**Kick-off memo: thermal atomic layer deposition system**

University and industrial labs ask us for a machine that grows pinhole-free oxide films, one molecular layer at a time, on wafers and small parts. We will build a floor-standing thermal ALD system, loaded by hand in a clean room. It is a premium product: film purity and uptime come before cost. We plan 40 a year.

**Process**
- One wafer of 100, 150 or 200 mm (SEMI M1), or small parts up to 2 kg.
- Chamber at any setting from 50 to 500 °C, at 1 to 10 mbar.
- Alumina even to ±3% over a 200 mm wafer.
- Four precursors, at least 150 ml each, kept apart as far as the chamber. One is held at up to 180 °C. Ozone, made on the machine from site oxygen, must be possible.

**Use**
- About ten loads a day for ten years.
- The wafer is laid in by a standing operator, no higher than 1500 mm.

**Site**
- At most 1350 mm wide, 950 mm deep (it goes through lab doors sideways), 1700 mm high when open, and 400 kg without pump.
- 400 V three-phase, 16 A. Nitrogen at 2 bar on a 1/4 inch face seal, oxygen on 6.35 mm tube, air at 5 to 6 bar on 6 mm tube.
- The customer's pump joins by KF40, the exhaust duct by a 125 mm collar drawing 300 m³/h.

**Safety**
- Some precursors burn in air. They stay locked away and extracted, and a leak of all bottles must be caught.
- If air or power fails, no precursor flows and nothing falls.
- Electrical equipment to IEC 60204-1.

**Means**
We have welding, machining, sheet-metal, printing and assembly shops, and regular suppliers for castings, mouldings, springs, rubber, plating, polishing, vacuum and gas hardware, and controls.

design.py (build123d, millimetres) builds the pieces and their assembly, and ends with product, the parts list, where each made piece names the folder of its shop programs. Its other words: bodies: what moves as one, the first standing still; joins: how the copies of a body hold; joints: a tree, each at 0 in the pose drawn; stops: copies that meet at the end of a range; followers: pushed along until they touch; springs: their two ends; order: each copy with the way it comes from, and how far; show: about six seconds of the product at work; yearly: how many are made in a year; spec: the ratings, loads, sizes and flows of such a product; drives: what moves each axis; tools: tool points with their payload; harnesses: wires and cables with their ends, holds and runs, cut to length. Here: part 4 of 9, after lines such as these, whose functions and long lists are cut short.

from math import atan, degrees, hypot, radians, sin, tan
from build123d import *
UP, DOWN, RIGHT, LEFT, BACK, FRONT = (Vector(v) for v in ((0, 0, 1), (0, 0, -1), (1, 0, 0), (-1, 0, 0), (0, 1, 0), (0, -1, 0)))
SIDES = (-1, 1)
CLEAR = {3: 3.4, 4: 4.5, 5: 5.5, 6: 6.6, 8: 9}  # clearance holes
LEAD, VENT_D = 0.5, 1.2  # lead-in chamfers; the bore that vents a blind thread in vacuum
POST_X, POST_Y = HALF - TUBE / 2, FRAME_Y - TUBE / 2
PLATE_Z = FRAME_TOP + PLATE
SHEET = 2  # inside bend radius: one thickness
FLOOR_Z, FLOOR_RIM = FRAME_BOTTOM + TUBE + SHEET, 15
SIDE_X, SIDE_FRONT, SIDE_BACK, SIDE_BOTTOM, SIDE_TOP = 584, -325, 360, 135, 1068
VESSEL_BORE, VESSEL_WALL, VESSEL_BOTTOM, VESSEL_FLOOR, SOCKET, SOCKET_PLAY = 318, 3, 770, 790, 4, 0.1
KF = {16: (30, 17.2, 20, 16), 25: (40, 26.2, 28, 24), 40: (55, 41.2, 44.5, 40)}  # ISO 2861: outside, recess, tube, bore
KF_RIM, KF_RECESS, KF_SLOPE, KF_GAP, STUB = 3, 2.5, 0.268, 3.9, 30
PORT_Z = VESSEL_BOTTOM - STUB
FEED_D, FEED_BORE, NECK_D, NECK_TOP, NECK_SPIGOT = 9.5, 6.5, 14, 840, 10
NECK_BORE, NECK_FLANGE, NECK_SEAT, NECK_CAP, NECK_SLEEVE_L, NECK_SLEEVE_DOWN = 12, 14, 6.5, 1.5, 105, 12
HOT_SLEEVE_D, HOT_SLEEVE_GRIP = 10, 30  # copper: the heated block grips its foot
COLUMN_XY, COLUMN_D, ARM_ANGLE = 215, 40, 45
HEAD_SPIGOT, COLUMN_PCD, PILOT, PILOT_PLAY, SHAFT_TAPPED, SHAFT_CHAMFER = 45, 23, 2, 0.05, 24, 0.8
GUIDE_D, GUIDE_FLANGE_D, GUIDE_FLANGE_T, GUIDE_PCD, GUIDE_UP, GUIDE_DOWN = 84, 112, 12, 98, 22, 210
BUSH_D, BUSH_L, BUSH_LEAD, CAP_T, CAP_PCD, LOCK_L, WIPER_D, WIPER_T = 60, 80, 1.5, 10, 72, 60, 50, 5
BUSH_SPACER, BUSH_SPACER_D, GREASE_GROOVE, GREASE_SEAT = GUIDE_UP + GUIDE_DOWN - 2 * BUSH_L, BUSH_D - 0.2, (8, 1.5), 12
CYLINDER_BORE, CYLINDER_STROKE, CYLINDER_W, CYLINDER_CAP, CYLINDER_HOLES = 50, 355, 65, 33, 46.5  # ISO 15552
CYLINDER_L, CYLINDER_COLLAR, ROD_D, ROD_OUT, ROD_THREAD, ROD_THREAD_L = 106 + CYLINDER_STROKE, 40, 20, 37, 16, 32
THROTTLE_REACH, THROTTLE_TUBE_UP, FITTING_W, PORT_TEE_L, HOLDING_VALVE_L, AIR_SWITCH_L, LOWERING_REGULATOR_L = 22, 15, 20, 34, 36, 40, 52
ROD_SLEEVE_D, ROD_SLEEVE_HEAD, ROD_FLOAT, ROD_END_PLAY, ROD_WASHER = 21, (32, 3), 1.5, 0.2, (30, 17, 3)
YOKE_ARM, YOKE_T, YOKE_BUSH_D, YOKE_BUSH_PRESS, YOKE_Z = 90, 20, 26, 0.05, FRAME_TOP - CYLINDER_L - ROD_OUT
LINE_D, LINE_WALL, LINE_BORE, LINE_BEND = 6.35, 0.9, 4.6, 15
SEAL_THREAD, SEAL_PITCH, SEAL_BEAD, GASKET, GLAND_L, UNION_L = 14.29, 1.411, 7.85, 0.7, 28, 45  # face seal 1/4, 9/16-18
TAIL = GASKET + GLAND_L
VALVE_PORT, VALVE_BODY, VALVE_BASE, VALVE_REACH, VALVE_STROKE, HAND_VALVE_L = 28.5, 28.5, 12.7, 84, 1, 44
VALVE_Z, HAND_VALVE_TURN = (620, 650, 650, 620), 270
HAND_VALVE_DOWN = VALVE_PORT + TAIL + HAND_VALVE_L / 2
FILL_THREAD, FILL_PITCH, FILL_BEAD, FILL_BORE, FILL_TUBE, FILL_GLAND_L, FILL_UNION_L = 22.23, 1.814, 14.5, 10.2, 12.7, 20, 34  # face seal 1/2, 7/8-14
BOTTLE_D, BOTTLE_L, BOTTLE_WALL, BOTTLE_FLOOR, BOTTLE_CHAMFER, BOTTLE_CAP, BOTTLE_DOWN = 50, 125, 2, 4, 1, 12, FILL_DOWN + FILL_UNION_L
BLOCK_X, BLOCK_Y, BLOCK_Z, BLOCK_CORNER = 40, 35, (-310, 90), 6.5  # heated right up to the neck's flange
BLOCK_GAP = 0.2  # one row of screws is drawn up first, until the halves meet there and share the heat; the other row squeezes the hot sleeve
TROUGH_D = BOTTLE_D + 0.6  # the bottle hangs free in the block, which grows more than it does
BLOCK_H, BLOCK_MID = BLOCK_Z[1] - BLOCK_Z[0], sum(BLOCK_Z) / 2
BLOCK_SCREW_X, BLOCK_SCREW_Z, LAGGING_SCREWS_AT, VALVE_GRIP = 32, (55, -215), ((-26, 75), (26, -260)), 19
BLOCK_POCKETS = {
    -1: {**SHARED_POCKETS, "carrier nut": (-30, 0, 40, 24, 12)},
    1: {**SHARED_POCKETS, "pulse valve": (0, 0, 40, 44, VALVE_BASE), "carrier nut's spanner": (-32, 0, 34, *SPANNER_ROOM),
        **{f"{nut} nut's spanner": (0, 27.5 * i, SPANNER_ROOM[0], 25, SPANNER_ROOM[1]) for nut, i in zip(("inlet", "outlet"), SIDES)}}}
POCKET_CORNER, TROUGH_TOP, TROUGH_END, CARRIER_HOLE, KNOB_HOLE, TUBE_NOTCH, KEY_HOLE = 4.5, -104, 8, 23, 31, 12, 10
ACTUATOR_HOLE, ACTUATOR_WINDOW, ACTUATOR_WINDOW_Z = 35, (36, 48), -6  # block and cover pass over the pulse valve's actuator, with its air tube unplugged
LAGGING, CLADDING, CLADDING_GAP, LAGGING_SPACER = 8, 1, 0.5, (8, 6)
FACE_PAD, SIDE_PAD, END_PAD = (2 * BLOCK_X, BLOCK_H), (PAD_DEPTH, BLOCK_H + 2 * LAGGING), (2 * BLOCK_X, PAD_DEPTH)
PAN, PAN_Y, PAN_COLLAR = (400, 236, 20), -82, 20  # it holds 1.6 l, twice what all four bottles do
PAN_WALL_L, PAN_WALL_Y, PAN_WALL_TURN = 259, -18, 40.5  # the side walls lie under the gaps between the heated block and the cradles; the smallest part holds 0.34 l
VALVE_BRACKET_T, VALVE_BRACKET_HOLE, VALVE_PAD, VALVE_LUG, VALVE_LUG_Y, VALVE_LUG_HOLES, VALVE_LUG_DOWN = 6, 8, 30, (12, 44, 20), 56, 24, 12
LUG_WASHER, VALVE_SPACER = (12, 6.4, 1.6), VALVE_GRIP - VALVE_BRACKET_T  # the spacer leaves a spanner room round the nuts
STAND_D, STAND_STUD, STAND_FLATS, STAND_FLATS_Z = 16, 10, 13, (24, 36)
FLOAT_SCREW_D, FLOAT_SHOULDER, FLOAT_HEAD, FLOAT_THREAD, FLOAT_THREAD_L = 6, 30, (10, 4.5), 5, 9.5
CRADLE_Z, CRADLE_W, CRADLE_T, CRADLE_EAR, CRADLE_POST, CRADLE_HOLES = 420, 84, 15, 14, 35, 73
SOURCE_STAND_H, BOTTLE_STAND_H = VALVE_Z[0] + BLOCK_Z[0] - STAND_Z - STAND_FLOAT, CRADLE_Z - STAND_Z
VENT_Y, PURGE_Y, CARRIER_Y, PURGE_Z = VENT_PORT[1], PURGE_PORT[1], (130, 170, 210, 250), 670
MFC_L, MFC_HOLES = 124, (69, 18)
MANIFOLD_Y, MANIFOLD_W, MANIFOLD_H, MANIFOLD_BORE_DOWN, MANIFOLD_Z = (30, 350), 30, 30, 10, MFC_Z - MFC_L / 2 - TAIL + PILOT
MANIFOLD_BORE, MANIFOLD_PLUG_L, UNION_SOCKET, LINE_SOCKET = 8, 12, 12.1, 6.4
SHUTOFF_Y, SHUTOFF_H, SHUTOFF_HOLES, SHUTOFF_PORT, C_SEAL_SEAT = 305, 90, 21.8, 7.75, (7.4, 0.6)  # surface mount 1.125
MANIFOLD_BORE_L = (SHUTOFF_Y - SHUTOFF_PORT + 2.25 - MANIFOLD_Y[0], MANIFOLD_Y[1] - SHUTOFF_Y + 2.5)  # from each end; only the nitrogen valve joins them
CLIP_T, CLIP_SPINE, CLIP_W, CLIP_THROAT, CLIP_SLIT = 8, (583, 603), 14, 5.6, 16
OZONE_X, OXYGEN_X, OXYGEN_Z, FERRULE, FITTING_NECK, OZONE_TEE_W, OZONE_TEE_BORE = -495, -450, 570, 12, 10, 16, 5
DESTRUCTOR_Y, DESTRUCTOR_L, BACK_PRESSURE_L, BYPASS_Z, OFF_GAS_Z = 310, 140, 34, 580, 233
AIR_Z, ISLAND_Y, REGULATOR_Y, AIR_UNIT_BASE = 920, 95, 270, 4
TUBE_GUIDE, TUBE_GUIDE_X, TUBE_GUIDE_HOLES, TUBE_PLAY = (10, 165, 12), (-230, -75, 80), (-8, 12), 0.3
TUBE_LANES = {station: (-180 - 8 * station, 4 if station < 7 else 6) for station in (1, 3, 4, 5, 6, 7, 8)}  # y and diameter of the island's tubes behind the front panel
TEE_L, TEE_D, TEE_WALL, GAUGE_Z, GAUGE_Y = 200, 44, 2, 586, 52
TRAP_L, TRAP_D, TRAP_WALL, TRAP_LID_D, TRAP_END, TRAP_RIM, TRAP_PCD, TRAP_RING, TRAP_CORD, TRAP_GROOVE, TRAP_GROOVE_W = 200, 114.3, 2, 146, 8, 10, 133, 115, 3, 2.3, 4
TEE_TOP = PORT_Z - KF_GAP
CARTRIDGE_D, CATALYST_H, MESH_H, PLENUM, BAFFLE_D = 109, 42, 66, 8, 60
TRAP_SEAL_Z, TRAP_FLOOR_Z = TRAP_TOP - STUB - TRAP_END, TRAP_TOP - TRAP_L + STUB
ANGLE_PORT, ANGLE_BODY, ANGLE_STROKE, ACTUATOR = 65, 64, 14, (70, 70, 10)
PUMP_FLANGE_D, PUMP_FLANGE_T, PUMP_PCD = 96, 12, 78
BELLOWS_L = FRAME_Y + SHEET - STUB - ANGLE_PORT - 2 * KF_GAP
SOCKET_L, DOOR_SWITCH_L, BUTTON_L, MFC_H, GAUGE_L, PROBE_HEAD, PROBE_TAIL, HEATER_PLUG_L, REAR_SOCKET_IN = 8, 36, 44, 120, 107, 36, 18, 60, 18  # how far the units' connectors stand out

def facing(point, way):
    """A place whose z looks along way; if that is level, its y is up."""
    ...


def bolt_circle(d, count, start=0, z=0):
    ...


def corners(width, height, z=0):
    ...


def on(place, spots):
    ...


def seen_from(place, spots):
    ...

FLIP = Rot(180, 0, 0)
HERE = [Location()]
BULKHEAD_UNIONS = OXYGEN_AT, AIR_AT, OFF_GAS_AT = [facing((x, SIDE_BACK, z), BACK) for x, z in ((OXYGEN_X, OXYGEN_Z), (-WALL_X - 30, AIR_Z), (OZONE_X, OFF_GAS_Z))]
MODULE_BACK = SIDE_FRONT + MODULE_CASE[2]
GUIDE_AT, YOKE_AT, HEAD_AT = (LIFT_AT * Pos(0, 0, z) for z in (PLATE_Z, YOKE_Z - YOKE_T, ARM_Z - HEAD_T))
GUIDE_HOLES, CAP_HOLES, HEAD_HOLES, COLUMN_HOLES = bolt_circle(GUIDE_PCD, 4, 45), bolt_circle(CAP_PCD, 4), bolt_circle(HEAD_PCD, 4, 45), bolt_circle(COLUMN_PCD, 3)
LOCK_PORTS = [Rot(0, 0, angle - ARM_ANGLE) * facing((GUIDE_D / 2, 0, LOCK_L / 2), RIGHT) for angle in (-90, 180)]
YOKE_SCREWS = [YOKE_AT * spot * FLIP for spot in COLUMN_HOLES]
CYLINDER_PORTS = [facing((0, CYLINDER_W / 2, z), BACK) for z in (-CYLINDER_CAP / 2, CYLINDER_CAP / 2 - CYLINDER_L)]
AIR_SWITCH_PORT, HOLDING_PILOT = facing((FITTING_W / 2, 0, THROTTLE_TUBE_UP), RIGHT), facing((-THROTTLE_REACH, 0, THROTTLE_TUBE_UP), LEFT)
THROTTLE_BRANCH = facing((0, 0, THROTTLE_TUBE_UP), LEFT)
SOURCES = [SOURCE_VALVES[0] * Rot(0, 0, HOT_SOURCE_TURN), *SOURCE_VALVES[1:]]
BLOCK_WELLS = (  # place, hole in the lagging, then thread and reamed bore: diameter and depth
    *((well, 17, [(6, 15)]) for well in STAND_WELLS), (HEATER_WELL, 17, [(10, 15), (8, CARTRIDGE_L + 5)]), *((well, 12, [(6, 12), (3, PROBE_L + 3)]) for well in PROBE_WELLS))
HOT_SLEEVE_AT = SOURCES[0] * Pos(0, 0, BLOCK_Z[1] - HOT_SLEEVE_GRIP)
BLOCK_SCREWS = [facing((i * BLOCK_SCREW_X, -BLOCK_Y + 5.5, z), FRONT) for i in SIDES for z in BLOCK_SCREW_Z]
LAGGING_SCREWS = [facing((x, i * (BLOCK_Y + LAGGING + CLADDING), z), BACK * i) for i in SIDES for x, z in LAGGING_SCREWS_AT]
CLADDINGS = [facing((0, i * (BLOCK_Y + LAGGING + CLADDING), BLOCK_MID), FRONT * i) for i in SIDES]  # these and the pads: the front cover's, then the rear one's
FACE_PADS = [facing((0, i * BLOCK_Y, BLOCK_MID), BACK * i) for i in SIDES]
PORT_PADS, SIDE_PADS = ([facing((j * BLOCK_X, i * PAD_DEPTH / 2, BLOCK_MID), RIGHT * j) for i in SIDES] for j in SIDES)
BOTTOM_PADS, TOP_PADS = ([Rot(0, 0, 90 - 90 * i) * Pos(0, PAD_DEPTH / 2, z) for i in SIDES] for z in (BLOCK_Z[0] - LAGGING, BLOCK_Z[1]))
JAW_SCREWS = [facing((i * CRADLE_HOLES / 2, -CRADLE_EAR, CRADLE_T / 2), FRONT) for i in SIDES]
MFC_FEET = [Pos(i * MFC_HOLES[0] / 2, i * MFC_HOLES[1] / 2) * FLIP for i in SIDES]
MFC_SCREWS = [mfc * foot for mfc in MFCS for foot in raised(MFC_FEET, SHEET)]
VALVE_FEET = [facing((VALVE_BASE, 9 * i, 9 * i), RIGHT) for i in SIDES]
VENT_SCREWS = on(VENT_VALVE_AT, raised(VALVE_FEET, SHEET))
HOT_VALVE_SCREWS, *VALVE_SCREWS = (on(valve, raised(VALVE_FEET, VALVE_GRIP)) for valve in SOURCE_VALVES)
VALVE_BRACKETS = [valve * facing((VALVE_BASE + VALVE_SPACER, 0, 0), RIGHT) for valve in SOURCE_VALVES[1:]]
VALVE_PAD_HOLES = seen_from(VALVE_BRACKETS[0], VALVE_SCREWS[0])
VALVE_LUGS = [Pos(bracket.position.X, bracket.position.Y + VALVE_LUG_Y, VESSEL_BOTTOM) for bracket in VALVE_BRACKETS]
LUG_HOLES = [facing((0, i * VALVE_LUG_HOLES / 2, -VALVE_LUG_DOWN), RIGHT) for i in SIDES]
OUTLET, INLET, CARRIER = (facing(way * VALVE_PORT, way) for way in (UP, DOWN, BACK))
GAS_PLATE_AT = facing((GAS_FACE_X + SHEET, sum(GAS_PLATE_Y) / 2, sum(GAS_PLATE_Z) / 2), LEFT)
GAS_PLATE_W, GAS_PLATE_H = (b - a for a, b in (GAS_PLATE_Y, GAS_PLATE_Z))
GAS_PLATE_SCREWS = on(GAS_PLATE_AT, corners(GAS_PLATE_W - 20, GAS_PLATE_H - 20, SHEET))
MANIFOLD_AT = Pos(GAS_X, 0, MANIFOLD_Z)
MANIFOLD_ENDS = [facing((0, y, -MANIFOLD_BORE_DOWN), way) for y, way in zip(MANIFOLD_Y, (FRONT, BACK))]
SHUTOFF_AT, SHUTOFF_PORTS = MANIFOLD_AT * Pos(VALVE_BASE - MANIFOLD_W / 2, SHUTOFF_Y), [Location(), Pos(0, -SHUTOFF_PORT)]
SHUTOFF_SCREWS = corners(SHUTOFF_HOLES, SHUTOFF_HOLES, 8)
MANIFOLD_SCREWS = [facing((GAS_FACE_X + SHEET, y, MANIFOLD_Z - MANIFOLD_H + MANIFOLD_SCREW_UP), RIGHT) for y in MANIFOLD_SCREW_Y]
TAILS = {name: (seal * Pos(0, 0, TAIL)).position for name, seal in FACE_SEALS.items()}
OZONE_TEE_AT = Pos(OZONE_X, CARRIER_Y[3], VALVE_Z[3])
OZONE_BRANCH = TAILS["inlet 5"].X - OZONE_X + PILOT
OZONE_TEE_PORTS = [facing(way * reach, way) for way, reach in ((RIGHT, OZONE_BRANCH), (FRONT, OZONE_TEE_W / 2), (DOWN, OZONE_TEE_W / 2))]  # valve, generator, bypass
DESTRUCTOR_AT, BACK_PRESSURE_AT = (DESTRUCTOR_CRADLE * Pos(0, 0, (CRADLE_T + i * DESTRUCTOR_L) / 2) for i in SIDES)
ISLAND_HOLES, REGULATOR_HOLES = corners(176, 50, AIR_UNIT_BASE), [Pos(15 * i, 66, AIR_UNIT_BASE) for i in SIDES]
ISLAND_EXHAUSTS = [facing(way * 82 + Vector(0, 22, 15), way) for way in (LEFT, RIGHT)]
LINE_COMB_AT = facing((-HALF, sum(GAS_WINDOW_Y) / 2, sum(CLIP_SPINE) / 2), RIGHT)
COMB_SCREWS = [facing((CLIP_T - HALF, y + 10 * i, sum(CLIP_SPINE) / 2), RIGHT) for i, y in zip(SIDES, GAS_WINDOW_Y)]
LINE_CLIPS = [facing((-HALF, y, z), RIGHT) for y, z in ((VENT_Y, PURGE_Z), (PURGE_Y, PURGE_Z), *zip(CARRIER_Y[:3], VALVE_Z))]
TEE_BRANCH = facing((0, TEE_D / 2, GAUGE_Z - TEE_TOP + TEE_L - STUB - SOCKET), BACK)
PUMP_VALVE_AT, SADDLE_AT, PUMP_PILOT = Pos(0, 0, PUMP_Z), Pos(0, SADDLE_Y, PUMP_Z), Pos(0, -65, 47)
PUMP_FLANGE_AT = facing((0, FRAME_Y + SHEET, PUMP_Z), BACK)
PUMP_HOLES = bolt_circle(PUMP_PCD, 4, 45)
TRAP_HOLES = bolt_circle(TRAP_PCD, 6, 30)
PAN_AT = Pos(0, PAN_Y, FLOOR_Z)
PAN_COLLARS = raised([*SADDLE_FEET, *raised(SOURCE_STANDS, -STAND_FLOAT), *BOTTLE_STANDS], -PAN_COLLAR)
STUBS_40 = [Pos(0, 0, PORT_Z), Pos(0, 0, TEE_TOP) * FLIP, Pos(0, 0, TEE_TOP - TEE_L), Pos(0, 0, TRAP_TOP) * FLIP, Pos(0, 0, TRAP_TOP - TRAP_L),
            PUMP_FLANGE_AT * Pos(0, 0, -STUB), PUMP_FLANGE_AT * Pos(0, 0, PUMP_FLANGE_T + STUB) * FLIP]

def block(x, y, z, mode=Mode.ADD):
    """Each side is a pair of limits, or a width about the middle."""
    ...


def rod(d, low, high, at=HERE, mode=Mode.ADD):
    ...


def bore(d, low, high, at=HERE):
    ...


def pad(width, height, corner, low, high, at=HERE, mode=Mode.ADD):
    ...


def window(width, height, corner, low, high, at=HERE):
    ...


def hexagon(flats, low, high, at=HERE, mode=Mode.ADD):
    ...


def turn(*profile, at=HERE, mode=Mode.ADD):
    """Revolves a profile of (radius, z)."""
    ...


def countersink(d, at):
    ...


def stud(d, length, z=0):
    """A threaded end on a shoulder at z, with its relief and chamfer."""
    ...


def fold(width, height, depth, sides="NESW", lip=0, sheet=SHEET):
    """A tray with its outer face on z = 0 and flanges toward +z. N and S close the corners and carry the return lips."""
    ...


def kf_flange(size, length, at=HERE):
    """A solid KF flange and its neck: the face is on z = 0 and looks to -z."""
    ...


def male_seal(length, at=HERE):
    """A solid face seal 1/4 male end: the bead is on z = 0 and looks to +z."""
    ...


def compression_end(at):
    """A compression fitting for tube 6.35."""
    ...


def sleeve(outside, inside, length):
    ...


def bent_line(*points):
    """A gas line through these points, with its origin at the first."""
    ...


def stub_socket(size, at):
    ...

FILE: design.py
def make_bush_spacer():
    """Grease runs round its groove and through the cross hole onto the column."""
    outer, root = BUSH_SPACER_D / 2, BUSH_SPACER_D / 2 - GREASE_GROOVE[1]
    low, middle, high = ((BUSH_SPACER + i * GREASE_GROOVE[0]) / 2 for i in (-1, 0, 1))
    with BuildPart() as spacer:
        rod(BUSH_SPACER_D, 0, BUSH_SPACER)
        bore(WIPER_D, 0, BUSH_SPACER)
        turn((outer, low), (outer, high), (root, high), (root, low), mode=Mode.SUBTRACT)
        bore(4, 0, BUSH_D, [facing((0, 0, middle), RIGHT)])
    return spacer.part


def make_grease_nipple():
    with BuildPart() as nipple:  # DIN 71412 A
        rod(6, -5.5, 0)
        hexagon(7, 0, 3)
        turn((0, 3), (2.4, 3), (2.4, 6), (3.25, 7.5), (3.25, 8.5), (2, 10), (0, 10))
        bore(2, -5.5, 8)
    return nipple.part


def make_guide_cap():
    with BuildPart() as cap:
        rod(GUIDE_D, 0, CAP_T)
        chamfer(cap.edges().sort_by(Axis.Z)[-1], 1)
        bore(COLUMN_D + 2, 0, CAP_T)
        bore(WIPER_D, 0, WIPER_T)
        bore(CLEAR[5], 0, CAP_T, CAP_HOLES)
    return cap.part


def make_rod_lock():
    with BuildPart() as lock:
        rod(GUIDE_D, 0, LOCK_L)
        bore(4, -12, 0, LOCK_PORTS)  # push-in ports: the release air comes in, and goes on to the holding valve
        bore(COLUMN_D + 0.2, 0, LOCK_L)
        bore(CLEAR[5], 0, LOCK_L, CAP_HOLES)
    return lock.part


def make_yoke():
    with BuildPart() as yoke:
        pad(COLUMN_D + 8, 2 * YOKE_ARM + 44, 20, 0, YOKE_T)
        bore(COLUMN_D + PILOT_PLAY, YOKE_T - PILOT, YOKE_T)
        bore(CLEAR[8], 0, YOKE_T, COLUMN_HOLES)
        countersink(8, seen_from(YOKE_AT, YOKE_SCREWS))
        bore(ROD_SLEEVE_D + 2 * ROD_FLOAT, 0, YOKE_T, [Pos(0, -YOKE_ARM)])
        bore(ROD_SLEEVE_HEAD[0] + 2 * ROD_FLOAT, YOKE_T - ROD_SLEEVE_HEAD[1] - ROD_END_PLAY, YOKE_T, [Pos(0, -YOKE_ARM)])
        bore(YOKE_BUSH_D, 0, YOKE_T, [Pos(0, YOKE_ARM)])
    return yoke.part


def make_rod_sleeve():
    """The rod's nut clamps it, not the yoke, which floats on the washer."""
    with BuildPart() as bush:
        rod(ROD_SLEEVE_D, 0, YOKE_T)
        rod(ROD_SLEEVE_HEAD[0], YOKE_T - ROD_SLEEVE_HEAD[1], YOKE_T)
        bore(ROD_THREAD + 0.5, 0, YOKE_T)
    return bush.part


def make_guide_rod():
    length = PLATE_Z + PILOT - FLOOR_Z
    with BuildPart() as guide:
        rod(ROD_D, 0, length)
        chamfer(guide.edges().filter_by(GeomType.CIRCLE), SHAFT_CHAMFER)
        bore(8, 0, SHAFT_TAPPED)
    return guide.part


def make_lift_cylinder():
    """The front face is z = 0 and the rod points to +z."""
    with BuildPart() as body:
        for low in (-CYLINDER_CAP, -CYLINDER_L):
            pad(CYLINDER_W, CYLINDER_W, 6.5, low, low + CYLINDER_CAP)
        with BuildSketch(Plane.XY.offset(-CYLINDER_CAP)):
            RectangleRounded(CYLINDER_W - 3, CYLINDER_W - 3, 8)
            with PolarLocations(CYLINDER_W / 2 - 1.5, 4):
                Rectangle(6, 5.2, mode=Mode.SUBTRACT)  # sensor slots
        extrude(amount=2 * CYLINDER_CAP - CYLINDER_L)
        rod(CYLINDER_COLLAR, -CYLINDER_L - 4, 27)
        bore(CYLINDER_BORE, CYLINDER_CAP - CYLINDER_L, -CYLINDER_CAP)
        bore(ROD_D + 0.2, -CYLINDER_CAP, 27)
        for z in (0, -CYLINDER_L):
            bore(8, -16, 16, corners(CYLINDER_HOLES, CYLINDER_HOLES, z))
        bore(13.16, -10, 0, CYLINDER_PORTS)  # G1/4
        bore(5, -17, 0, CYLINDER_PORTS)
        bore(4, CYLINDER_CAP / 2 - CYLINDER_L, -CYLINDER_CAP / 2, [Pos(0, 18.5)])
    return body.part


def make_lift_rod():
    home = CYLINDER_CAP - CYLINDER_L
    with BuildPart() as piston:
        rod(CYLINDER_BORE - 0.2, home, -CYLINDER_CAP - CYLINDER_STROKE)
        rod(ROD_D, home, ROD_OUT)
        rod(ROD_THREAD, ROD_OUT, ROD_OUT + ROD_THREAD_L)
    return piston.part


def make_throttle():
    with BuildPart() as throttle:
        rod(13.16, -8, 0)
        hexagon(17, 0, 5)
        rod(15, 5, 24)
        rod(8, 24, 34)
        rod(12, 0, THROTTLE_REACH, [THROTTLE_BRANCH])
    return throttle.part


def air_fitting(length):
    """A body with G1/4 male below and female above."""
    rod(13.16, -8, 0)
    pad(FITTING_W, FITTING_W, 3, 0, length)
    bore(13.16, length - 10, length)
    bore(6, -8, length)


def make_port_tee():
    with BuildPart() as tee:
        air_fitting(PORT_TEE_L)
        bore(9.73, -8, 0, [AIR_SWITCH_PORT])  # G1/8
    return tee.part


def make_holding_valve():
    """Keeps the air under the piston until the lock's release air opens it; drawn without its poppet."""
    with BuildPart() as valve:
        air_fitting(HOLDING_VALVE_L)
        rod(9, FITTING_W / 2 - THROTTLE_REACH, 0, [HOLDING_PILOT])
    return valve.part


def make_lift_pressure_switch():
    with BuildPart() as switch:
        rod(9.73, -6, 0)  # G1/8
        hexagon(17, 0, 8)
        rod(22, 8, AIR_SWITCH_L)
        rod(8, AIR_SWITCH_L, AIR_SWITCH_L + SOCKET_L)  # M8 connector
    return switch.part


def make_lowering_regulator():
    """Lets 1 bar onto the piston's top, and lets it out freely when the lids rise; drawn without its poppet."""
    with BuildPart() as regulator:
        rod(13.16, -8, 0)  # G1/4
        hexagon(17, 0, 5)
        rod(FITTING_W, 5, LOWERING_REGULATOR_L - 12)
        rod(10, LOWERING_REGULATOR_L - 12, LOWERING_REGULATOR_L)
        rod(12, 0, THROTTLE_REACH, [THROTTLE_BRANCH])
    return regulator.part


def make_reed_switch():
    with BuildPart() as switch:
        block((-5, 0), 5.2, 28)
    return switch.part


# Sources and gas

def make_neck_flange():
    """The origin is its KF16 face, which looks up."""
    with BuildPart() as flange:
        kf_flange(16, NECK_FLANGE, [FLIP])
        bore(NECK_D + SOCKET_PLAY, -NECK_SEAT, 0)
        bore(NECK_BORE, -NECK_FLANGE, 0)
    return flange.part


def make_source_neck():
    return sleeve(NECK_D, NECK_BORE, NECK_TOP - NECK_CAP - TEE_TOP + NECK_SEAT)


def make_neck_cap():
    with BuildPart() as cap:
        rod(NECK_D, 0, NECK_CAP)
        rod(NECK_BORE - 0.2, -NECK_CAP, 0)
        bore(LINE_SOCKET, -NECK_CAP, NECK_CAP)
    return cap.part


def make_neck_sleeve():
    return sleeve(NECK_BORE - 0.5, LINE_D, NECK_SLEEVE_L)


def make_hot_sleeve():
    """Leads the block's heat up the neck as far as the hot zone; 1 of air parts it from the cool outer neck."""
    return sleeve(HOT_SLEEVE_D, LINE_SOCKET, PORT_Z - NECK_SLEEVE_DOWN + NECK_SLEEVE_L - HOT_SLEEVE_AT.position.Z)


def neck_tube(valve_z):
    return sleeve(LINE_D, LINE_D - 2 * LINE_WALL, NECK_TOP + NECK_SPIGOT - valve_z - VALVE_PORT - TAIL)


def make_long_neck_tube():
    return neck_tube(VALVE_Z[0])


def make_short_neck_tube():
    return neck_tube(VALVE_Z[1])


def make_gland():
    bead = SEAL_BEAD / 2
    with BuildPart() as gland:
        turn((LINE_BORE / 2, 0.4), (bead - 0.6, 0.4), (bead - 0.15, 0), (bead + 0.15, 0), (bead + 0.6, 0.4), (5.7, 0.4), (5.7, 2.5), (6.3, 2.5), (6.3, 4.8),
             (4.45, 4.8), (4.45, 9), (LINE_D / 2, 10), (LINE_D / 2, GLAND_L), (LINE_BORE / 2, GLAND_L))
    return gland.part


def make_gland_nut():
    with BuildPart() as nut:
        hexagon(19.05, -12.7, 7.9)
        bore(SEAL_THREAD, -12.7, 4.8)
        bore(9.1, 4.8, 7.9)
    return nut.part


STEM_AXIS = [facing((0, 0, 0), LEFT)]
PILOT_PORT = Vector(25 - VALVE_REACH, 0, -28)


def diaphragm_valve(open_ports):
    """The seat shuts the inlet; the other ports stay open to the room round it."""
    with BuildPart() as valve:
        block((-17, VALVE_BASE), VALVE_BODY, VALVE_BODY)
        male_seal(VALVE_PORT - VALVE_BODY / 2, [INLET, *open_ports])
        rod(20, 17, VALVE_REACH - 32, STEM_AXIS)
        rod(34, VALVE_REACH - 32, VALVE_REACH, STEM_AXIS)
        rod(9, 0, 14, [Pos(PILOT_PORT)])
        bore(18, 6, 12, STEM_AXIS)
        bore(5.1, 12, VALVE_REACH - 28, STEM_AXIS)
        bore(28, VALVE_REACH - 28, VALVE_REACH - 14 + VALVE_STROKE, STEM_AXIS)
        bore(2.5, 0, 16, [Pos(PILOT_PORT)])
        bore(4, -1, 6, STEM_AXIS)
        bore(LINE_BORE, -VALVE_PORT - 2.2, 0, [INLET])
        bore(LINE_BORE, 4.5 - VALVE_PORT, 0, open_ports)
        bore(4, 0, 6, [facing(port.position.normalized() * 6.8, LEFT) for port in open_ports])
        bore(5, -7, 0, VALVE_FEET)
    return valve.part


def make_pulse_valve():
    return diaphragm_valve([OUTLET, CARRIER])


def make_vent_valve():
    return diaphragm_valve([OUTLET])


def make_valve_stem():
    with BuildPart() as stem:
        rod(8, 6, 10, STEM_AXIS)
        rod(5, 10, VALVE_REACH - 22, STEM_AXIS)
        rod(27.9, VALVE_REACH - 22, VALVE_REACH - 14, STEM_AXIS)
    return stem.part


def make_hand_valve():
    """Drawn open; its knob looks to the front."""
    spindle = [facing((0, 0, 0), FRONT)]
    with BuildPart() as valve:
        block(26, (-15, 11), 26)
        rod(LINE_D, -HAND_VALVE_L / 2, HAND_VALVE_L / 2)
        rod(20, 15, 48, spindle)
        bore(8.1, 20, 48, spindle)
        bore(LINE_BORE, -HAND_VALVE_L / 2, HAND_VALVE_L / 2)
    return valve.part


def make_hand_knob():
    with BuildPart() as knob:
        rod(30, 48.1, 62)
        fillet(knob.edges().sort_by(Axis.Z)[-1], 2)
        bore(8, 48, 62, bolt_circle(35, 6))
        rod(8, 20.1, 48.1)
    return knob.part


def make_bottle_union():
    """The bottle's mouth: a male face seal 1/2, with its bead on z = 0."""
    bead, clear = FILL_BEAD / 2, FILL_BORE / 2
    with BuildPart() as union:
        turn((clear, -0.4), (bead - 0.6, -0.4), (bead - 0.15, 0), (bead + 0.15, 0), (bead + 0.6, -0.4), (9.7, -0.4), (9.7, -4.8), (FILL_THREAD / 2, -4.8), (FILL_THREAD / 2, -19), (clear, -19))
        hexagon(23.8, -27, -19)
        rod(FILL_TUBE, -FILL_UNION_L, -27)
        bore(FILL_BORE, -FILL_UNION_L, 0)
    return union.part


def make_bottle_gland():
    bead = FILL_BEAD / 2
    with BuildPart() as gland:
        turn((LINE_BORE / 2, 4), (FILL_BORE / 2, 0.4), (bead - 0.6, 0.4), (bead - 0.15, 0), (bead + 0.15, 0), (bead + 0.6, 0.4), (9.4, 0.4), (9.4, 4.8),
             (7.6, 4.8), (7.6, 10), (LINE_D / 2, 12), (LINE_D / 2, FILL_GLAND_L), (LINE_BORE / 2, FILL_GLAND_L))
    return gland.part


def make_bottle_nut():
    with BuildPart() as nut:
        hexagon(27, -14.2, 8.2)
        bore(FILL_THREAD, -14.2, 4.8)
        bore(15.5, 4.8, 8.2)
    return nut.part


def make_bottle_cap():
    with BuildPart() as cap:
        rod(FILL_TUBE, BOTTLE_FLOOR - BOTTLE_CAP, 0)
        rod(BOTTLE_D, -BOTTLE_CAP, BOTTLE_FLOOR - BOTTLE_CAP)
        bore(FILL_BORE, -BOTTLE_CAP, 0)
    return cap.part


def make_bottle():
    with BuildPart() as bottle:
        rod(BOTTLE_D, -BOTTLE_L, 0)
        chamfer(bottle.edges().sort_by(Axis.Z)[0], BOTTLE_CHAMFER)
        bore(BOTTLE_D - 2 * BOTTLE_WALL, BOTTLE_FLOOR - BOTTLE_L, 0)
    return bottle.part


def source_block(side):
    """One half of the heated block: -1 in front of the source, 1 behind it."""
    pad(2 * BLOCK_X, BLOCK_H, BLOCK_CORNER, BLOCK_GAP / 2, BLOCK_Y, [facing((0, 0, BLOCK_MID), BACK * side)])
    bore(5, -CLADDING - LAGGING - 16, 0, LAGGING_SCREWS)
    with BuildPart(mode=Mode.PRIVATE) as trough:
        rod(TROUGH_D, BLOCK_Z[0], TROUGH_TOP)
        fillet(trough.edges().sort_by(Axis.Z)[-1], TROUGH_END)
    add(trough.part, mode=Mode.SUBTRACT)
    bore(HOT_SLEEVE_D, 0, BLOCK_Z[1])
    for x, z, width, height, depth in BLOCK_POCKETS[side].values():
        window(width, height, POCKET_CORNER, 0, depth, [facing((x, 0, z), BACK * side)])


def make_rear_block():
    """The fixed half: the pulse valve is screwed to it, and it stands back from each of the valve's nuts."""
    with BuildPart() as half:
        source_block(1)
        bore(CLEAR[5], -VALVE_GRIP, 0, seen_from(SOURCES[0], HOT_VALVE_SCREWS))
        bore(KEY_HOLE, 0, BLOCK_Y, seen_from(SOURCES[0], HOT_VALVE_SCREWS))
        bore(5, -BLOCK_Y - 9, 0, BLOCK_SCREWS)
        for well, _, steps in BLOCK_WELLS:
            for d, depth in steps:
                bore(d, 0, depth, [well])
    return half.part


def make_front_block():
    with BuildPart() as half:
        source_block(-1)
        bore(KNOB_HOLE, 0, BLOCK_Y, [facing((0, 0, -HAND_VALVE_DOWN), FRONT)])
        window(*ACTUATOR_WINDOW, POCKET_CORNER, 0, BLOCK_Y, [facing((0, 0, ACTUATOR_WINDOW_Z), FRONT)])
        bore(CLEAR[5], -BLOCK_Y, 0, BLOCK_SCREWS)
        bore(10, 0, 6, BLOCK_SCREWS)
    return half.part


def cover_openings(place):
    """All that passes through the heated block's covers, seen from one of their pieces."""
    wall, toward_front = LAGGING + CLADDING, [facing((0, -BLOCK_Y, z), FRONT) for z in (0, -ACTUATOR_HOLE / 2, -HAND_VALVE_DOWN)]
    actuator, pilot, knob, carrier, neck = seen_from(place, [*toward_front, facing((-BLOCK_X, 0, 0), LEFT), Pos(0, 0, BLOCK_Z[1])])
    for d, opening in ((ACTUATOR_HOLE, actuator), (KNOB_HOLE, knob), (CARRIER_HOLE, carrier), (TUBE_NOTCH, neck)):
        bore(d, 0, wall, [opening])
    window(KEY_HOLE, 24, 2, 0, wall, [pilot])
    bore(KEY_HOLE, 0, 2 * wall, seen_from(SOURCES[0] * place, HOT_VALVE_SCREWS))
    for well, d, _ in BLOCK_WELLS:
        bore(d, -wall, 0, seen_from(place, [well]))


def cladding(place):
    """The stainless skin of one cover; its screws clamp it on spacers, not on the lagging."""
    wall = LAGGING + CLADDING
    with BuildPart() as skin:
        fold(2 * (BLOCK_X + wall), BLOCK_H + 2 * wall, BLOCK_Y + wall - CLADDING_GAP, sheet=CLADDING)
        cover_openings(place)
        bore(CLEAR[5], -CLADDING, 0, seen_from(place, LAGGING_SCREWS))
    return skin.part


def make_front_cladding():
    return cladding(CLADDINGS[0])


def make_rear_cladding():
    return cladding(CLADDINGS[1])


def lagging(place, size):
    """A pad of closed-cell silicone sponge, bonded into the cladding with silicone adhesive."""
    with BuildPart() as sponge:
        block(*size, (0, LAGGING))
        cover_openings(place)
        bore(LAGGING_SPACER[0], -CLADDING - LAGGING, 0, seen_from(place, LAGGING_SCREWS))
    return sponge.part


def make_front_lagging():
    return lagging(FACE_PADS[0], FACE_PAD)


def make_rear_lagging():
    return lagging(FACE_PADS[1], FACE_PAD)


def make_side_lagging():
    return lagging(SIDE_PADS[0], SIDE_PAD)


def make_carrier_lagging():
    return lagging(PORT_PADS[0], SIDE_PAD)


def make_plug_lagging():
    return lagging(PORT_PADS[1], SIDE_PAD)


def make_top_lagging():
    return lagging(TOP_PADS[0], END_PAD)


def make_bottom_lagging():
    return lagging(BOTTOM_PADS[0], END_PAD)


def make_stand_lagging():
    return lagging(BOTTOM_PADS[1], END_PAD)


def make_lagging_spacer():
    return sleeve(*LAGGING_SPACER, LAGGING)


def make_valve_lug():
    thick, width, height = VALVE_LUG
    with BuildPart() as lug:
        block((-thick, 0), width, (-height, 0))
        bore(6, -thick, 0, LUG_HOLES)
    return lug.part


def valve_bracket(index):
    """Takes the spanner's torque from a pulse valve to the vessel's bottom. It leans back past the neck's clamp, and is tightened where the neck puts the valve."""
    top, half = VESSEL_BOTTOM - VALVE_BRACKETS[index].position.Z - SOCKET, VALVE_PAD / 2 + 1
    front, back, knee = VALVE_LUG_Y - VALVE_LUG[1] / 2, VALVE_LUG_Y + VALVE_LUG[1] / 2, top - VALVE_LUG[2]
    with BuildPart() as bracket:
        with BuildSketch() as outline:
            Polygon((-half, -half), (half + 5, -half), (back, knee), (back, top), (front, top), (front, knee), (-half, half), align=None)
            fillet(outline.vertices(), 3)
        extrude(amount=VALVE_BRACKET_T)
        bore(VALVE_BRACKET_HOLE, 0, VALVE_BRACKET_T, seen_from(VALVE_BRACKETS[index], on(VALVE_LUGS[index], LUG_HOLES)))
        bore(CLEAR[5], -VALVE_BRACKET_T, 0, VALVE_PAD_HOLES)
        countersink(5, VALVE_PAD_HOLES)
    return bracket.part


def make_short_valve_bracket():
    return valve_bracket(0)


def make_long_valve_bracket():
    return valve_bracket(2)


def make_valve_spacer():
    with BuildPart() as spacer:
        block(VALVE_PAD, VALVE_PAD, (-VALVE_SPACER, 0))
        bore(CLEAR[5], -VALVE_GRIP, 0, VALVE_PAD_HOLES)
    return spacer.part


def make_drip_pan():
    """Lies under all four bottles. Its two ends and three walls are welded on, and each of its holes lies under a collar that is welded all round and rises above the rim."""
    with BuildPart() as pan:
        fold(*PAN, "NS")
        bore(CLEAR[6], -SHEET, 0, seen_from(PAN_AT, PAN_COLLARS))
    return pan.part


def make_pan_end():
    with BuildPart() as end:
        block(*PAN[1:], (0, SHEET))
    return end.part


def make_pan_divider():
    """Its lower corners clear the pan's bends."""
    width, height = PAN[1] - 2 * SHEET - 0.2, PAN[2] - SHEET
    with BuildPart() as wall:
        pad(width, height, SHEET + LEAD, -SHEET / 2, SHEET / 2)
        block(width, (0, height / 2), SHEET)
    return wall.part


def make_pan_side_wall():
    with BuildPart() as wall:
        block(PAN_WALL_L, SHEET, (0, PAN[2] - SHEET))
    return wall.part


def make_pan_collar():
    return sleeve(STAND_D, CLEAR[6], PAN_COLLAR)


def stand(height, foot_thread=6):
    with BuildPart() as post:
        rod(STAND_D, 0, height)
        chamfer(post.edges().filter_by(GeomType.CIRCLE), LEAD)
        stud(6, STAND_STUD, height)
        bore(foot_thread, 0, 19)
        for i in SIDES:
            block(STAND_D, (i * STAND_FLATS / 2, i * STAND_D), STAND_FLATS_Z, Mode.SUBTRACT)
    return post.part


def make_source_stand():
    return stand(SOURCE_STAND_H, FLOAT_THREAD)


def make_float_screw():
    head_d, top = FLOAT_HEAD[0], FLOAT_SHOULDER + FLOAT_HEAD[1]
    with BuildPart() as screw:
        rod(FLOAT_THREAD, -FLOAT_THREAD_L, 0)
        rod(FLOAT_SCREW_D, 0, FLOAT_SHOULDER)
        rod(head_d, FLOAT_SHOULDER, top)
        hexagon(3, top - 2.5, top, mode=Mode.SUBTRACT)
    return screw.part


def make_bottle_stand():
    return stand(BOTTLE_STAND_H)


def cradle_half(side, reach, nose):
    """One half of the clamp round an unheated bottle: -1 in front of it, 1 behind."""
    flank = [(CRADLE_W / 2, 0.5), (CRADLE_W / 2, CRADLE_EAR), *[(CRADLE_HOLES / 2 - 6.5, CRADLE_EAR)] * (side < 0), (nose, reach)]
    with BuildPart() as half:
        with BuildSketch() as outline:
            Polygon(*((side * x, side * y) for x, y in flank), *((-side * x, side * y) for x, y in reversed(flank)), align=None)
            fillet(outline.vertices().filter_by(lambda corner: abs(corner.X) < CRADLE_W / 2), POCKET_CORNER)
            Circle(BOTTLE_D / 2, mode=Mode.SUBTRACT)
        extrude(amount=CRADLE_T)
        if side < 0:
            bore(CLEAR[5], -CRADLE_EAR, 0, JAW_SCREWS)
        else:
            bore(5, -CRADLE_EAR - 14, 0, JAW_SCREWS)
            bore(6, 0, CRADLE_T, [Pos(0, CRADLE_POST)])
    return half.part


def make_bottle_cradle():
    return cradle_half(1, CRADLE_POST + STAND_D / 2, STAND_D / 2)


def make_bottle_jaw():
    return cradle_half(-1, BOTTLE_D / 2 + 6, 14)


def screw_in_probe(d, length, thread, flats):
    with BuildPart() as probe:
        rod(d, 0, length)
        rod(thread, 0, 8)
        hexagon(flats, -6, 0)
        rod(thread - 2, -PROBE_TAIL, -6)
    return probe.part


def make_flow_controller():
    """The base is z = 0; gas runs along +x."""
    ends = [facing((way.X * MFC_L / 2, 0, VALVE_BASE), way) for way in (LEFT, RIGHT)]
    with BuildPart() as body:
        block(80, VALVE_BODY, (0, 2 * VALVE_BASE))
        male_seal(15.7, ends)
        hexagon(16, 40 - MFC_L / 2, -15.7, ends)
        bore(LINE_BORE, -MFC_L, 0, ends[:1])
        bore(4, -7, 0, MFC_FEET)
    return body.part


def make_flow_controller_case():
    with BuildPart() as case:
        pad(76, VALVE_BODY, 2, 2 * VALVE_BASE, MFC_H)
        rod(12, MFC_H, MFC_H + SOCKET_L)  # M12 connector
    return case.part


def make_gas_plate():
    with BuildPart() as plate:
        pad(GAS_PLATE_W, GAS_PLATE_H, 4, 0, SHEET)
        bore(CLEAR[5], -SHEET, 0, seen_from(GAS_PLATE_AT, GAS_PLATE_SCREWS + VENT_SCREWS + MANIFOLD_SCREWS))
        bore(CLEAR[4], -SHEET, 0, seen_from(GAS_PLATE_AT, MFC_SCREWS))
    return plate.part

def make_manifold():
    branches = [Pos(0, y) for y in (VENT_Y, PURGE_Y, *CARRIER_Y)]
    ports, screws = (seen_from(MANIFOLD_AT, on(SHUTOFF_AT, spots)) for spots in (SHUTOFF_PORTS, SHUTOFF_SCREWS))
    with BuildPart() as manifold:
        block((VALVE_BASE - MANIFOLD_W, VALVE_BASE), MANIFOLD_Y, (-MANIFOLD_H, 0))
        for end, length in zip(MANIFOLD_ENDS, MANIFOLD_BORE_L):
            bore(MANIFOLD_BORE, -length, 0, [end])
        bore(UNION_SOCKET, -SOCKET, 0, MANIFOLD_ENDS[1:])
        bore(LINE_BORE, -MANIFOLD_BORE_DOWN, 0, branches + ports)
        bore(LINE_SOCKET, -PILOT, 0, branches)
        bore(C_SEAL_SEAT[0], -C_SEAL_SEAT[1], 0, ports)
        bore(4, -20, 0, screws)
        bore(5, -12, 0, seen_from(MANIFOLD_AT, MANIFOLD_SCREWS))
    return manifold.part


def make_manifold_plug():
    with BuildPart() as plug:
        rod(MANIFOLD_BORE, -MANIFOLD_PLUG_L, 0)
    return plug.part


def make_nitrogen_valve():
    """Its seat shuts the middle port; the pilot air comes in at the top and reaches the piston's underside through the stem."""
    with BuildPart() as valve:
        pad(VALVE_BODY, VALVE_BODY, 2, 0, 8)
        rod(22, 8, 40)
        rod(26, 40, SHUTOFF_H - 10)
        rod(9, SHUTOFF_H - 10, SHUTOFF_H)
        bore(C_SEAL_SEAT[0], 0, C_SEAL_SEAT[1], SHUTOFF_PORTS)
        bore(LINE_BORE, 0, 7, SHUTOFF_PORTS)
        bore(4, 7, 11, SHUTOFF_PORTS)
        bore(18, 10, 16)
        bore(5.1, 16, 52)
        bore(22, 52, 66 + VALVE_STROKE)
        bore(2.5, 66, SHUTOFF_H)
        bore(CLEAR[4], -8, 0, SHUTOFF_SCREWS)
    return valve.part


def make_nitrogen_stem():
    with BuildPart() as stem:
        rod(8, 10, 14)
        rod(5, 14, 58)
        rod(21.9, 58, 66)
    return stem.part


def make_line_comb():
    """Spans the gas box's window; each line snaps into the slit end of a finger."""
    holes = seen_from(LINE_COMB_AT, COMB_SCREWS)
    with BuildPart() as comb:
        with BuildSketch():
            RectangleRounded(2 * holes[1].position.X + 24, CLIP_SPINE[1] - CLIP_SPINE[0], 4)
            for x, y, _ in (clip.position for clip in seen_from(LINE_COMB_AT, LINE_CLIPS)):
                with Locations((x, 0)):
                    RectangleRounded(CLIP_W, y + 6, 1.5, align=(Align.CENTER, Align.MIN))
                with Locations((x, y)):
                    Circle(LINE_SOCKET / 2, mode=Mode.SUBTRACT)
                    SlotOverall(2 * CLIP_SLIT, CLIP_THROAT, rotation=90, mode=Mode.SUBTRACT)
                    Polygon((0, -2), (4.5, 7), (-4.5, 7), align=None, mode=Mode.SUBTRACT)
        extrude(amount=CLIP_T)
        bore(CLEAR[4], -CLIP_T, 0, holes)
    return comb.part


def make_tube_guide():
    width, length, height = TUBE_GUIDE
    with BuildPart() as guide:
        block(width, (-15, length - 15), height)
        bore(CLEAR[4], -height, height, [Pos(0, y) for y in TUBE_GUIDE_HOLES])
        for y, d in TUBE_LANES.values():
            bore(d + TUBE_PLAY, -width, width, [facing((0, y + POST_Y, 0), RIGHT)])
    return guide.part


def make_silencer():
    with BuildPart() as silencer:
        rod(9.73, -6, 0)  # G1/8
        hexagon(13, 0, 4)
        turn((0, 4), (5.5, 4), (4, 20), (0, 20))
        bore(5, -6, 17)
    return silencer.part


def make_vent_riser():
    return sleeve(LINE_D, LINE_D - 2 * LINE_WALL, MFC_L - 2 * VALVE_PORT)


def carrier_route(number):
    start, end = TAILS[f"carrier {number}"], TAILS[f"metered {number}"]
    return start, (start.X, end.Y, start.Z), (end.X, end.Y, start.Z), end


def vessel_route(start, end):
    return start, (start.X, start.Y, PURGE_Z), (end.X, end.Y, PURGE_Z), end


CARRIER_ROUTES = [*map(carrier_route, (1, 2, 3)), (*carrier_route(4)[:2], TAILS["outlet 5"])]
PURGE_ROUTE, VENT_ROUTE = vessel_route(TAILS["purge"], TAILS["metered 5"]), vessel_route(TAILS["vent"], TAILS["metered 6"])
BYPASS_ROUTE = ((OZONE_TEE_AT * OZONE_TEE_PORTS[2] * Pos(0, 0, -PILOT)).position, (OZONE_X, CARRIER_Y[3], BYPASS_Z), (OZONE_X, DESTRUCTOR_Y, BYPASS_Z),
                BACK_PRESSURE_AT.position + UP * (BACK_PRESSURE_L + FITTING_NECK))
OFF_GAS_ROUTE = DESTRUCTOR_AT.position + DOWN * FITTING_NECK, (OZONE_X, DESTRUCTOR_Y, OFF_GAS_Z), OFF_GAS_AT.position + FRONT * FERRULE


def make_first_carrier_line():
    return bent_line(*CARRIER_ROUTES[0])


def make_second_carrier_line():
    return bent_line(*CARRIER_ROUTES[1])


def make_third_carrier_line():
    return bent_line(*CARRIER_ROUTES[2])


def make_fourth_carrier_line():
    return bent_line(*CARRIER_ROUTES[3])


def make_purge_line():
    return bent_line(*PURGE_ROUTE)


def make_vent_line():
    return bent_line(*VENT_ROUTE)


def make_ozone_line():
    return sleeve(LINE_D, LINE_D - 2 * LINE_WALL, CARRIER_Y[3] - OZONE_TEE_W / 2 + PILOT - MODULE_BACK - FITTING_NECK)


def make_ozone_tee():
    """Fresh ozone streams through it all the time; the pulse valve draws from its branch."""
    with BuildPart() as tee:
        block((-OZONE_TEE_W / 2, OZONE_BRANCH), OZONE_TEE_W, OZONE_TEE_W)
        bore(OZONE_TEE_BORE, -OZONE_BRANCH - 3, 0, OZONE_TEE_PORTS[:1])
        bore(LINE_BORE, -OZONE_TEE_W / 2, 0, OZONE_TEE_PORTS[1:])
        bore(LINE_SOCKET, -PILOT, 0, OZONE_TEE_PORTS)
    return tee.part


def make_bypass_line():
    return bent_line(*BYPASS_ROUTE)


def make_off_gas_line():
    return bent_line(*OFF_GAS_ROUTE)


def make_back_pressure_valve():
    """Keeps the generator's cell at its working pressure; drawn open, without its poppet."""
    with BuildPart() as valve:
        rod(13.16, -8, 0)  # G1/4
        hexagon(19, 0, BACK_PRESSURE_L)
        compression_end([Pos(0, 0, BACK_PRESSURE_L)])
        bore(4, -8, BACK_PRESSURE_L + FITTING_NECK)
    return valve.part


def make_ozone_destructor():
    """A bed of catalyst between two plenums; its many fine passages are drawn as a few."""
    with BuildPart() as can:
        rod(BOTTLE_D, 0, DESTRUCTOR_L)
        chamfer(can.edges().filter_by(GeomType.CIRCLE), 3)
        compression_end([FLIP])
        bore(13.16, DESTRUCTOR_L - 10, DESTRUCTOR_L)  # G1/4
        for low in (10, DESTRUCTOR_L - 10 - PLENUM):
            bore(BOTTLE_D - 2 * BOTTLE_WALL, low, low + PLENUM)
        bore(6, 10, DESTRUCTOR_L - 10, bolt_circle(30, 8))
        bore(4, -FITTING_NECK, 10)
    return can.part


def make_oxygen_line():
    return sleeve(LINE_D, LINE_D - 2 * LINE_WALL, SIDE_BACK - MODULE_BACK - FITTING_NECK - FERRULE)


def bulkhead_fitting(tube):
    with BuildPart() as fitting:
        rod(14, -2 * FERRULE, 0)
        hexagon(19, 0, 6)
        rod(14, 6, 2 * FERRULE)
        for i in SIDES:
            bore(tube, i * FERRULE, 2 * i * FERRULE)
        bore(4, -FERRULE, FERRULE)
    return fitting.part


ISLAND_VALVES, LIFT_STATION = [Pos(-72 + 16 * k, 0) for k in range(10)], 7
ISLAND_PORTS = [valve * Pos(0, y, 64) for k, valve in enumerate(ISLAND_VALVES) for y in ((-20, 0) if k == LIFT_STATION else (-20,))]
ISLAND_INLET, ISLAND_PLUG = (facing(way * 92 + UP * 16, way) for way in (LEFT, RIGHT))


def make_valve_island():
    with BuildPart() as island:
        pad(190, 70, 3, 0, AIR_UNIT_BASE)
        block(164, 70, (4, 26))
        pad(15, 66, 1.5, 26, 56, ISLAND_VALVES)
        rod(10, -10, 0, [*ISLAND_PORTS, ISLAND_INLET, ISLAND_PLUG])
        bore(CLEAR[4], -AIR_UNIT_BASE, 0, ISLAND_HOLES)
        bore(9.73, -8, 0, ISLAND_EXHAUSTS)  # G1/8
    return island.part


def make_air_regulator():
    upright = [facing((0, 0, 30), BACK)]
    with BuildPart() as regulator:
        pad(44, 96, 3, 0, AIR_UNIT_BASE, [Pos(0, 28)])
        pad(46, 40, 4, 4, 52)
        rod(30, 20, 56, upright)
        turn((0, -105), (5, -105), (5, -92), (17, -84), (18, -20), (0, -20), at=upright)  # filter bowl and drain
        rod(38, 52, 70)  # gauge
        bore(CLEAR[4], -AIR_UNIT_BASE, 0, REGULATOR_HOLES)
    return regulator.part


# Exhaust

def make_tee_tube():
    length = TEE_L - 2 * (STUB + SOCKET)
    with BuildPart() as tube:
        rod(TEE_D, 0, length)
        bore(TEE_D - 2 * TEE_WALL, 0, length)
        bore(KF[16][2] + SOCKET_PLAY, -TEE_D / 2, 0, [TEE_BRANCH])
    return tube.part


def make_gauge():
    with BuildPart() as gauge:
        kf_flange(16, 30)
        rod(55, 30, GAUGE_L)
        pad(31, 12, 3, GAUGE_L, GAUGE_L + SOCKET_L)  # D-sub 9
        bore(KF[16][3], 0, 28)
    return gauge.part


def make_trap_lid():
    with BuildPart() as lid:
        rod(TRAP_LID_D, 0, TRAP_END)
        bore(KF[40][3], 0, TRAP_END)
        stub_socket(40, [Pos(0, 0, TRAP_END + STUB) * FLIP])
        bore(CLEAR[5], 0, TRAP_END, TRAP_HOLES)
    return lid.part


def make_trap_rim():
    inner, outer = ((TRAP_RING + TRAP_CORD + i * TRAP_GROOVE_W) / 2 for i in SIDES)
    with BuildPart() as rim:
        rod(TRAP_LID_D, -TRAP_RIM, 0)
        bore(TRAP_D - 2 * TRAP_WALL, -TRAP_RIM, 0)
        bore(TRAP_D + 0.3, -TRAP_RIM, SOCKET - TRAP_RIM)
        turn((inner, 0), (outer, 0), (outer, -TRAP_GROOVE), (inner, -TRAP_GROOVE), mode=Mode.SUBTRACT)
        bore(5, -TRAP_RIM, 0, TRAP_HOLES)
    return rim.part


def make_trap_shell():
    return sleeve(TRAP_D, TRAP_D - 2 * TRAP_WALL, TRAP_SEAL_Z - TRAP_RIM - TRAP_FLOOR_Z - TRAP_END + 2 * SOCKET)


def make_trap_floor():
    with BuildPart() as floor:
        rod(TRAP_D, 0, TRAP_END - SOCKET)
        rod(TRAP_D - 2 * TRAP_WALL - 0.3, TRAP_END - SOCKET, TRAP_END)
        bore(KF[40][3], 0, TRAP_END)
        stub_socket(40, [Pos(0, 0, -STUB)])
    return floor.part


def trap_cartridge(height, channels, d):
    """A filling in a can, whose rim leaves a plenum at each end; its many fine passages are drawn as a few."""
    with BuildPart() as cartridge:
        rod(CARTRIDGE_D, 0, height)
        bore(CARTRIDGE_D - 8, 0, height)
        rod(CARTRIDGE_D - 8, PLENUM, height - PLENUM)
        bore(d, 0, height, channels)
    return cartridge.part


def make_trap_mesh():
    return trap_cartridge(MESH_H, bolt_circle(76, 12) + bolt_circle(44, 6), 12)


def make_trap_catalyst():
    return trap_cartridge(CATALYST_H, [cell for ring in (1, 2, 3) for cell in bolt_circle(28 * ring, 6 * ring)], 9)


def make_trap_baffle():
    """Lies on the mesh can's rim and spreads the jet from the inlet."""
    with BuildPart() as baffle:
        with BuildSketch():
            Circle(CARTRIDGE_D / 2)
            Circle(CARTRIDGE_D / 2 - 5, mode=Mode.SUBTRACT)
            Circle(BAFFLE_D / 2)
            with PolarLocations((CARTRIDGE_D + BAFFLE_D) / 4 - 2, 3):
                Rectangle((CARTRIDGE_D - BAFFLE_D) / 2, 8)
        extrude(amount=SHEET)
    return baffle.part


def make_pump_valve():
    """An angle valve: the side port looks up, the seat's port to the rear."""
    along = [facing((0, 0, 0), BACK)]
    with BuildPart() as valve:
        rod(ANGLE_BODY, -50, 36, along)
        pad(*ACTUATOR, -146, -50, along)
        kf_flange(40, 45, [facing(UP * ANGLE_PORT, DOWN), facing(BACK * ANGLE_PORT, FRONT)])
        rod(10, -12, 0, [PUMP_PILOT])
        bore(ANGLE_BODY - 6, -44, 30, along)
        bore(KF[40][3], 0, ANGLE_PORT, along + HERE)
        bore(10.1, -60, -44, along)
        bore(50, -84 - ANGLE_STROKE, -60, along)
        bore(3, -47, 0, [PUMP_PILOT])
    return valve.part


def make_pump_poppet():
    along = [facing((0, 0, 0), BACK)]
    with BuildPart() as poppet:
        rod(46, 24, 30, along)
        rod(10, -72, 24, along)
        rod(49.9, -84, -72, along)
    return poppet.part


def make_bellows():
    cuff, folds, root, crest = 28, 22, KF[40][2] / 2, 27
    pitch = (BELLOWS_L - 2 * cuff) / folds
    with BuildPart() as bellows:
        kf_flange(40, cuff, [Location(), Pos(0, 0, BELLOWS_L) * FLIP])
        ribs = [(r, cuff + (k + part) * pitch) for k in range(folds) for r, part in ((root, 0), (crest, 0.25), (crest, 0.6), (root, 0.85))]
        turn((0, cuff), *ribs, (root, BELLOWS_L - cuff), (0, BELLOWS_L - cuff))
        bore(KF[40][3], 0, BELLOWS_L)
    return bellows.part


def make_pump_flange():
    with BuildPart() as flange:
        rod(PUMP_FLANGE_D, 0, PUMP_FLANGE_T)
        bore(KF[40][3], 0, PUMP_FLANGE_T)
        stub_socket(40, seen_from(PUMP_FLANGE_AT, STUBS_40[5:]))
        bore(5, 0, PUMP_FLANGE_T, PUMP_HOLES)
    return flange.part
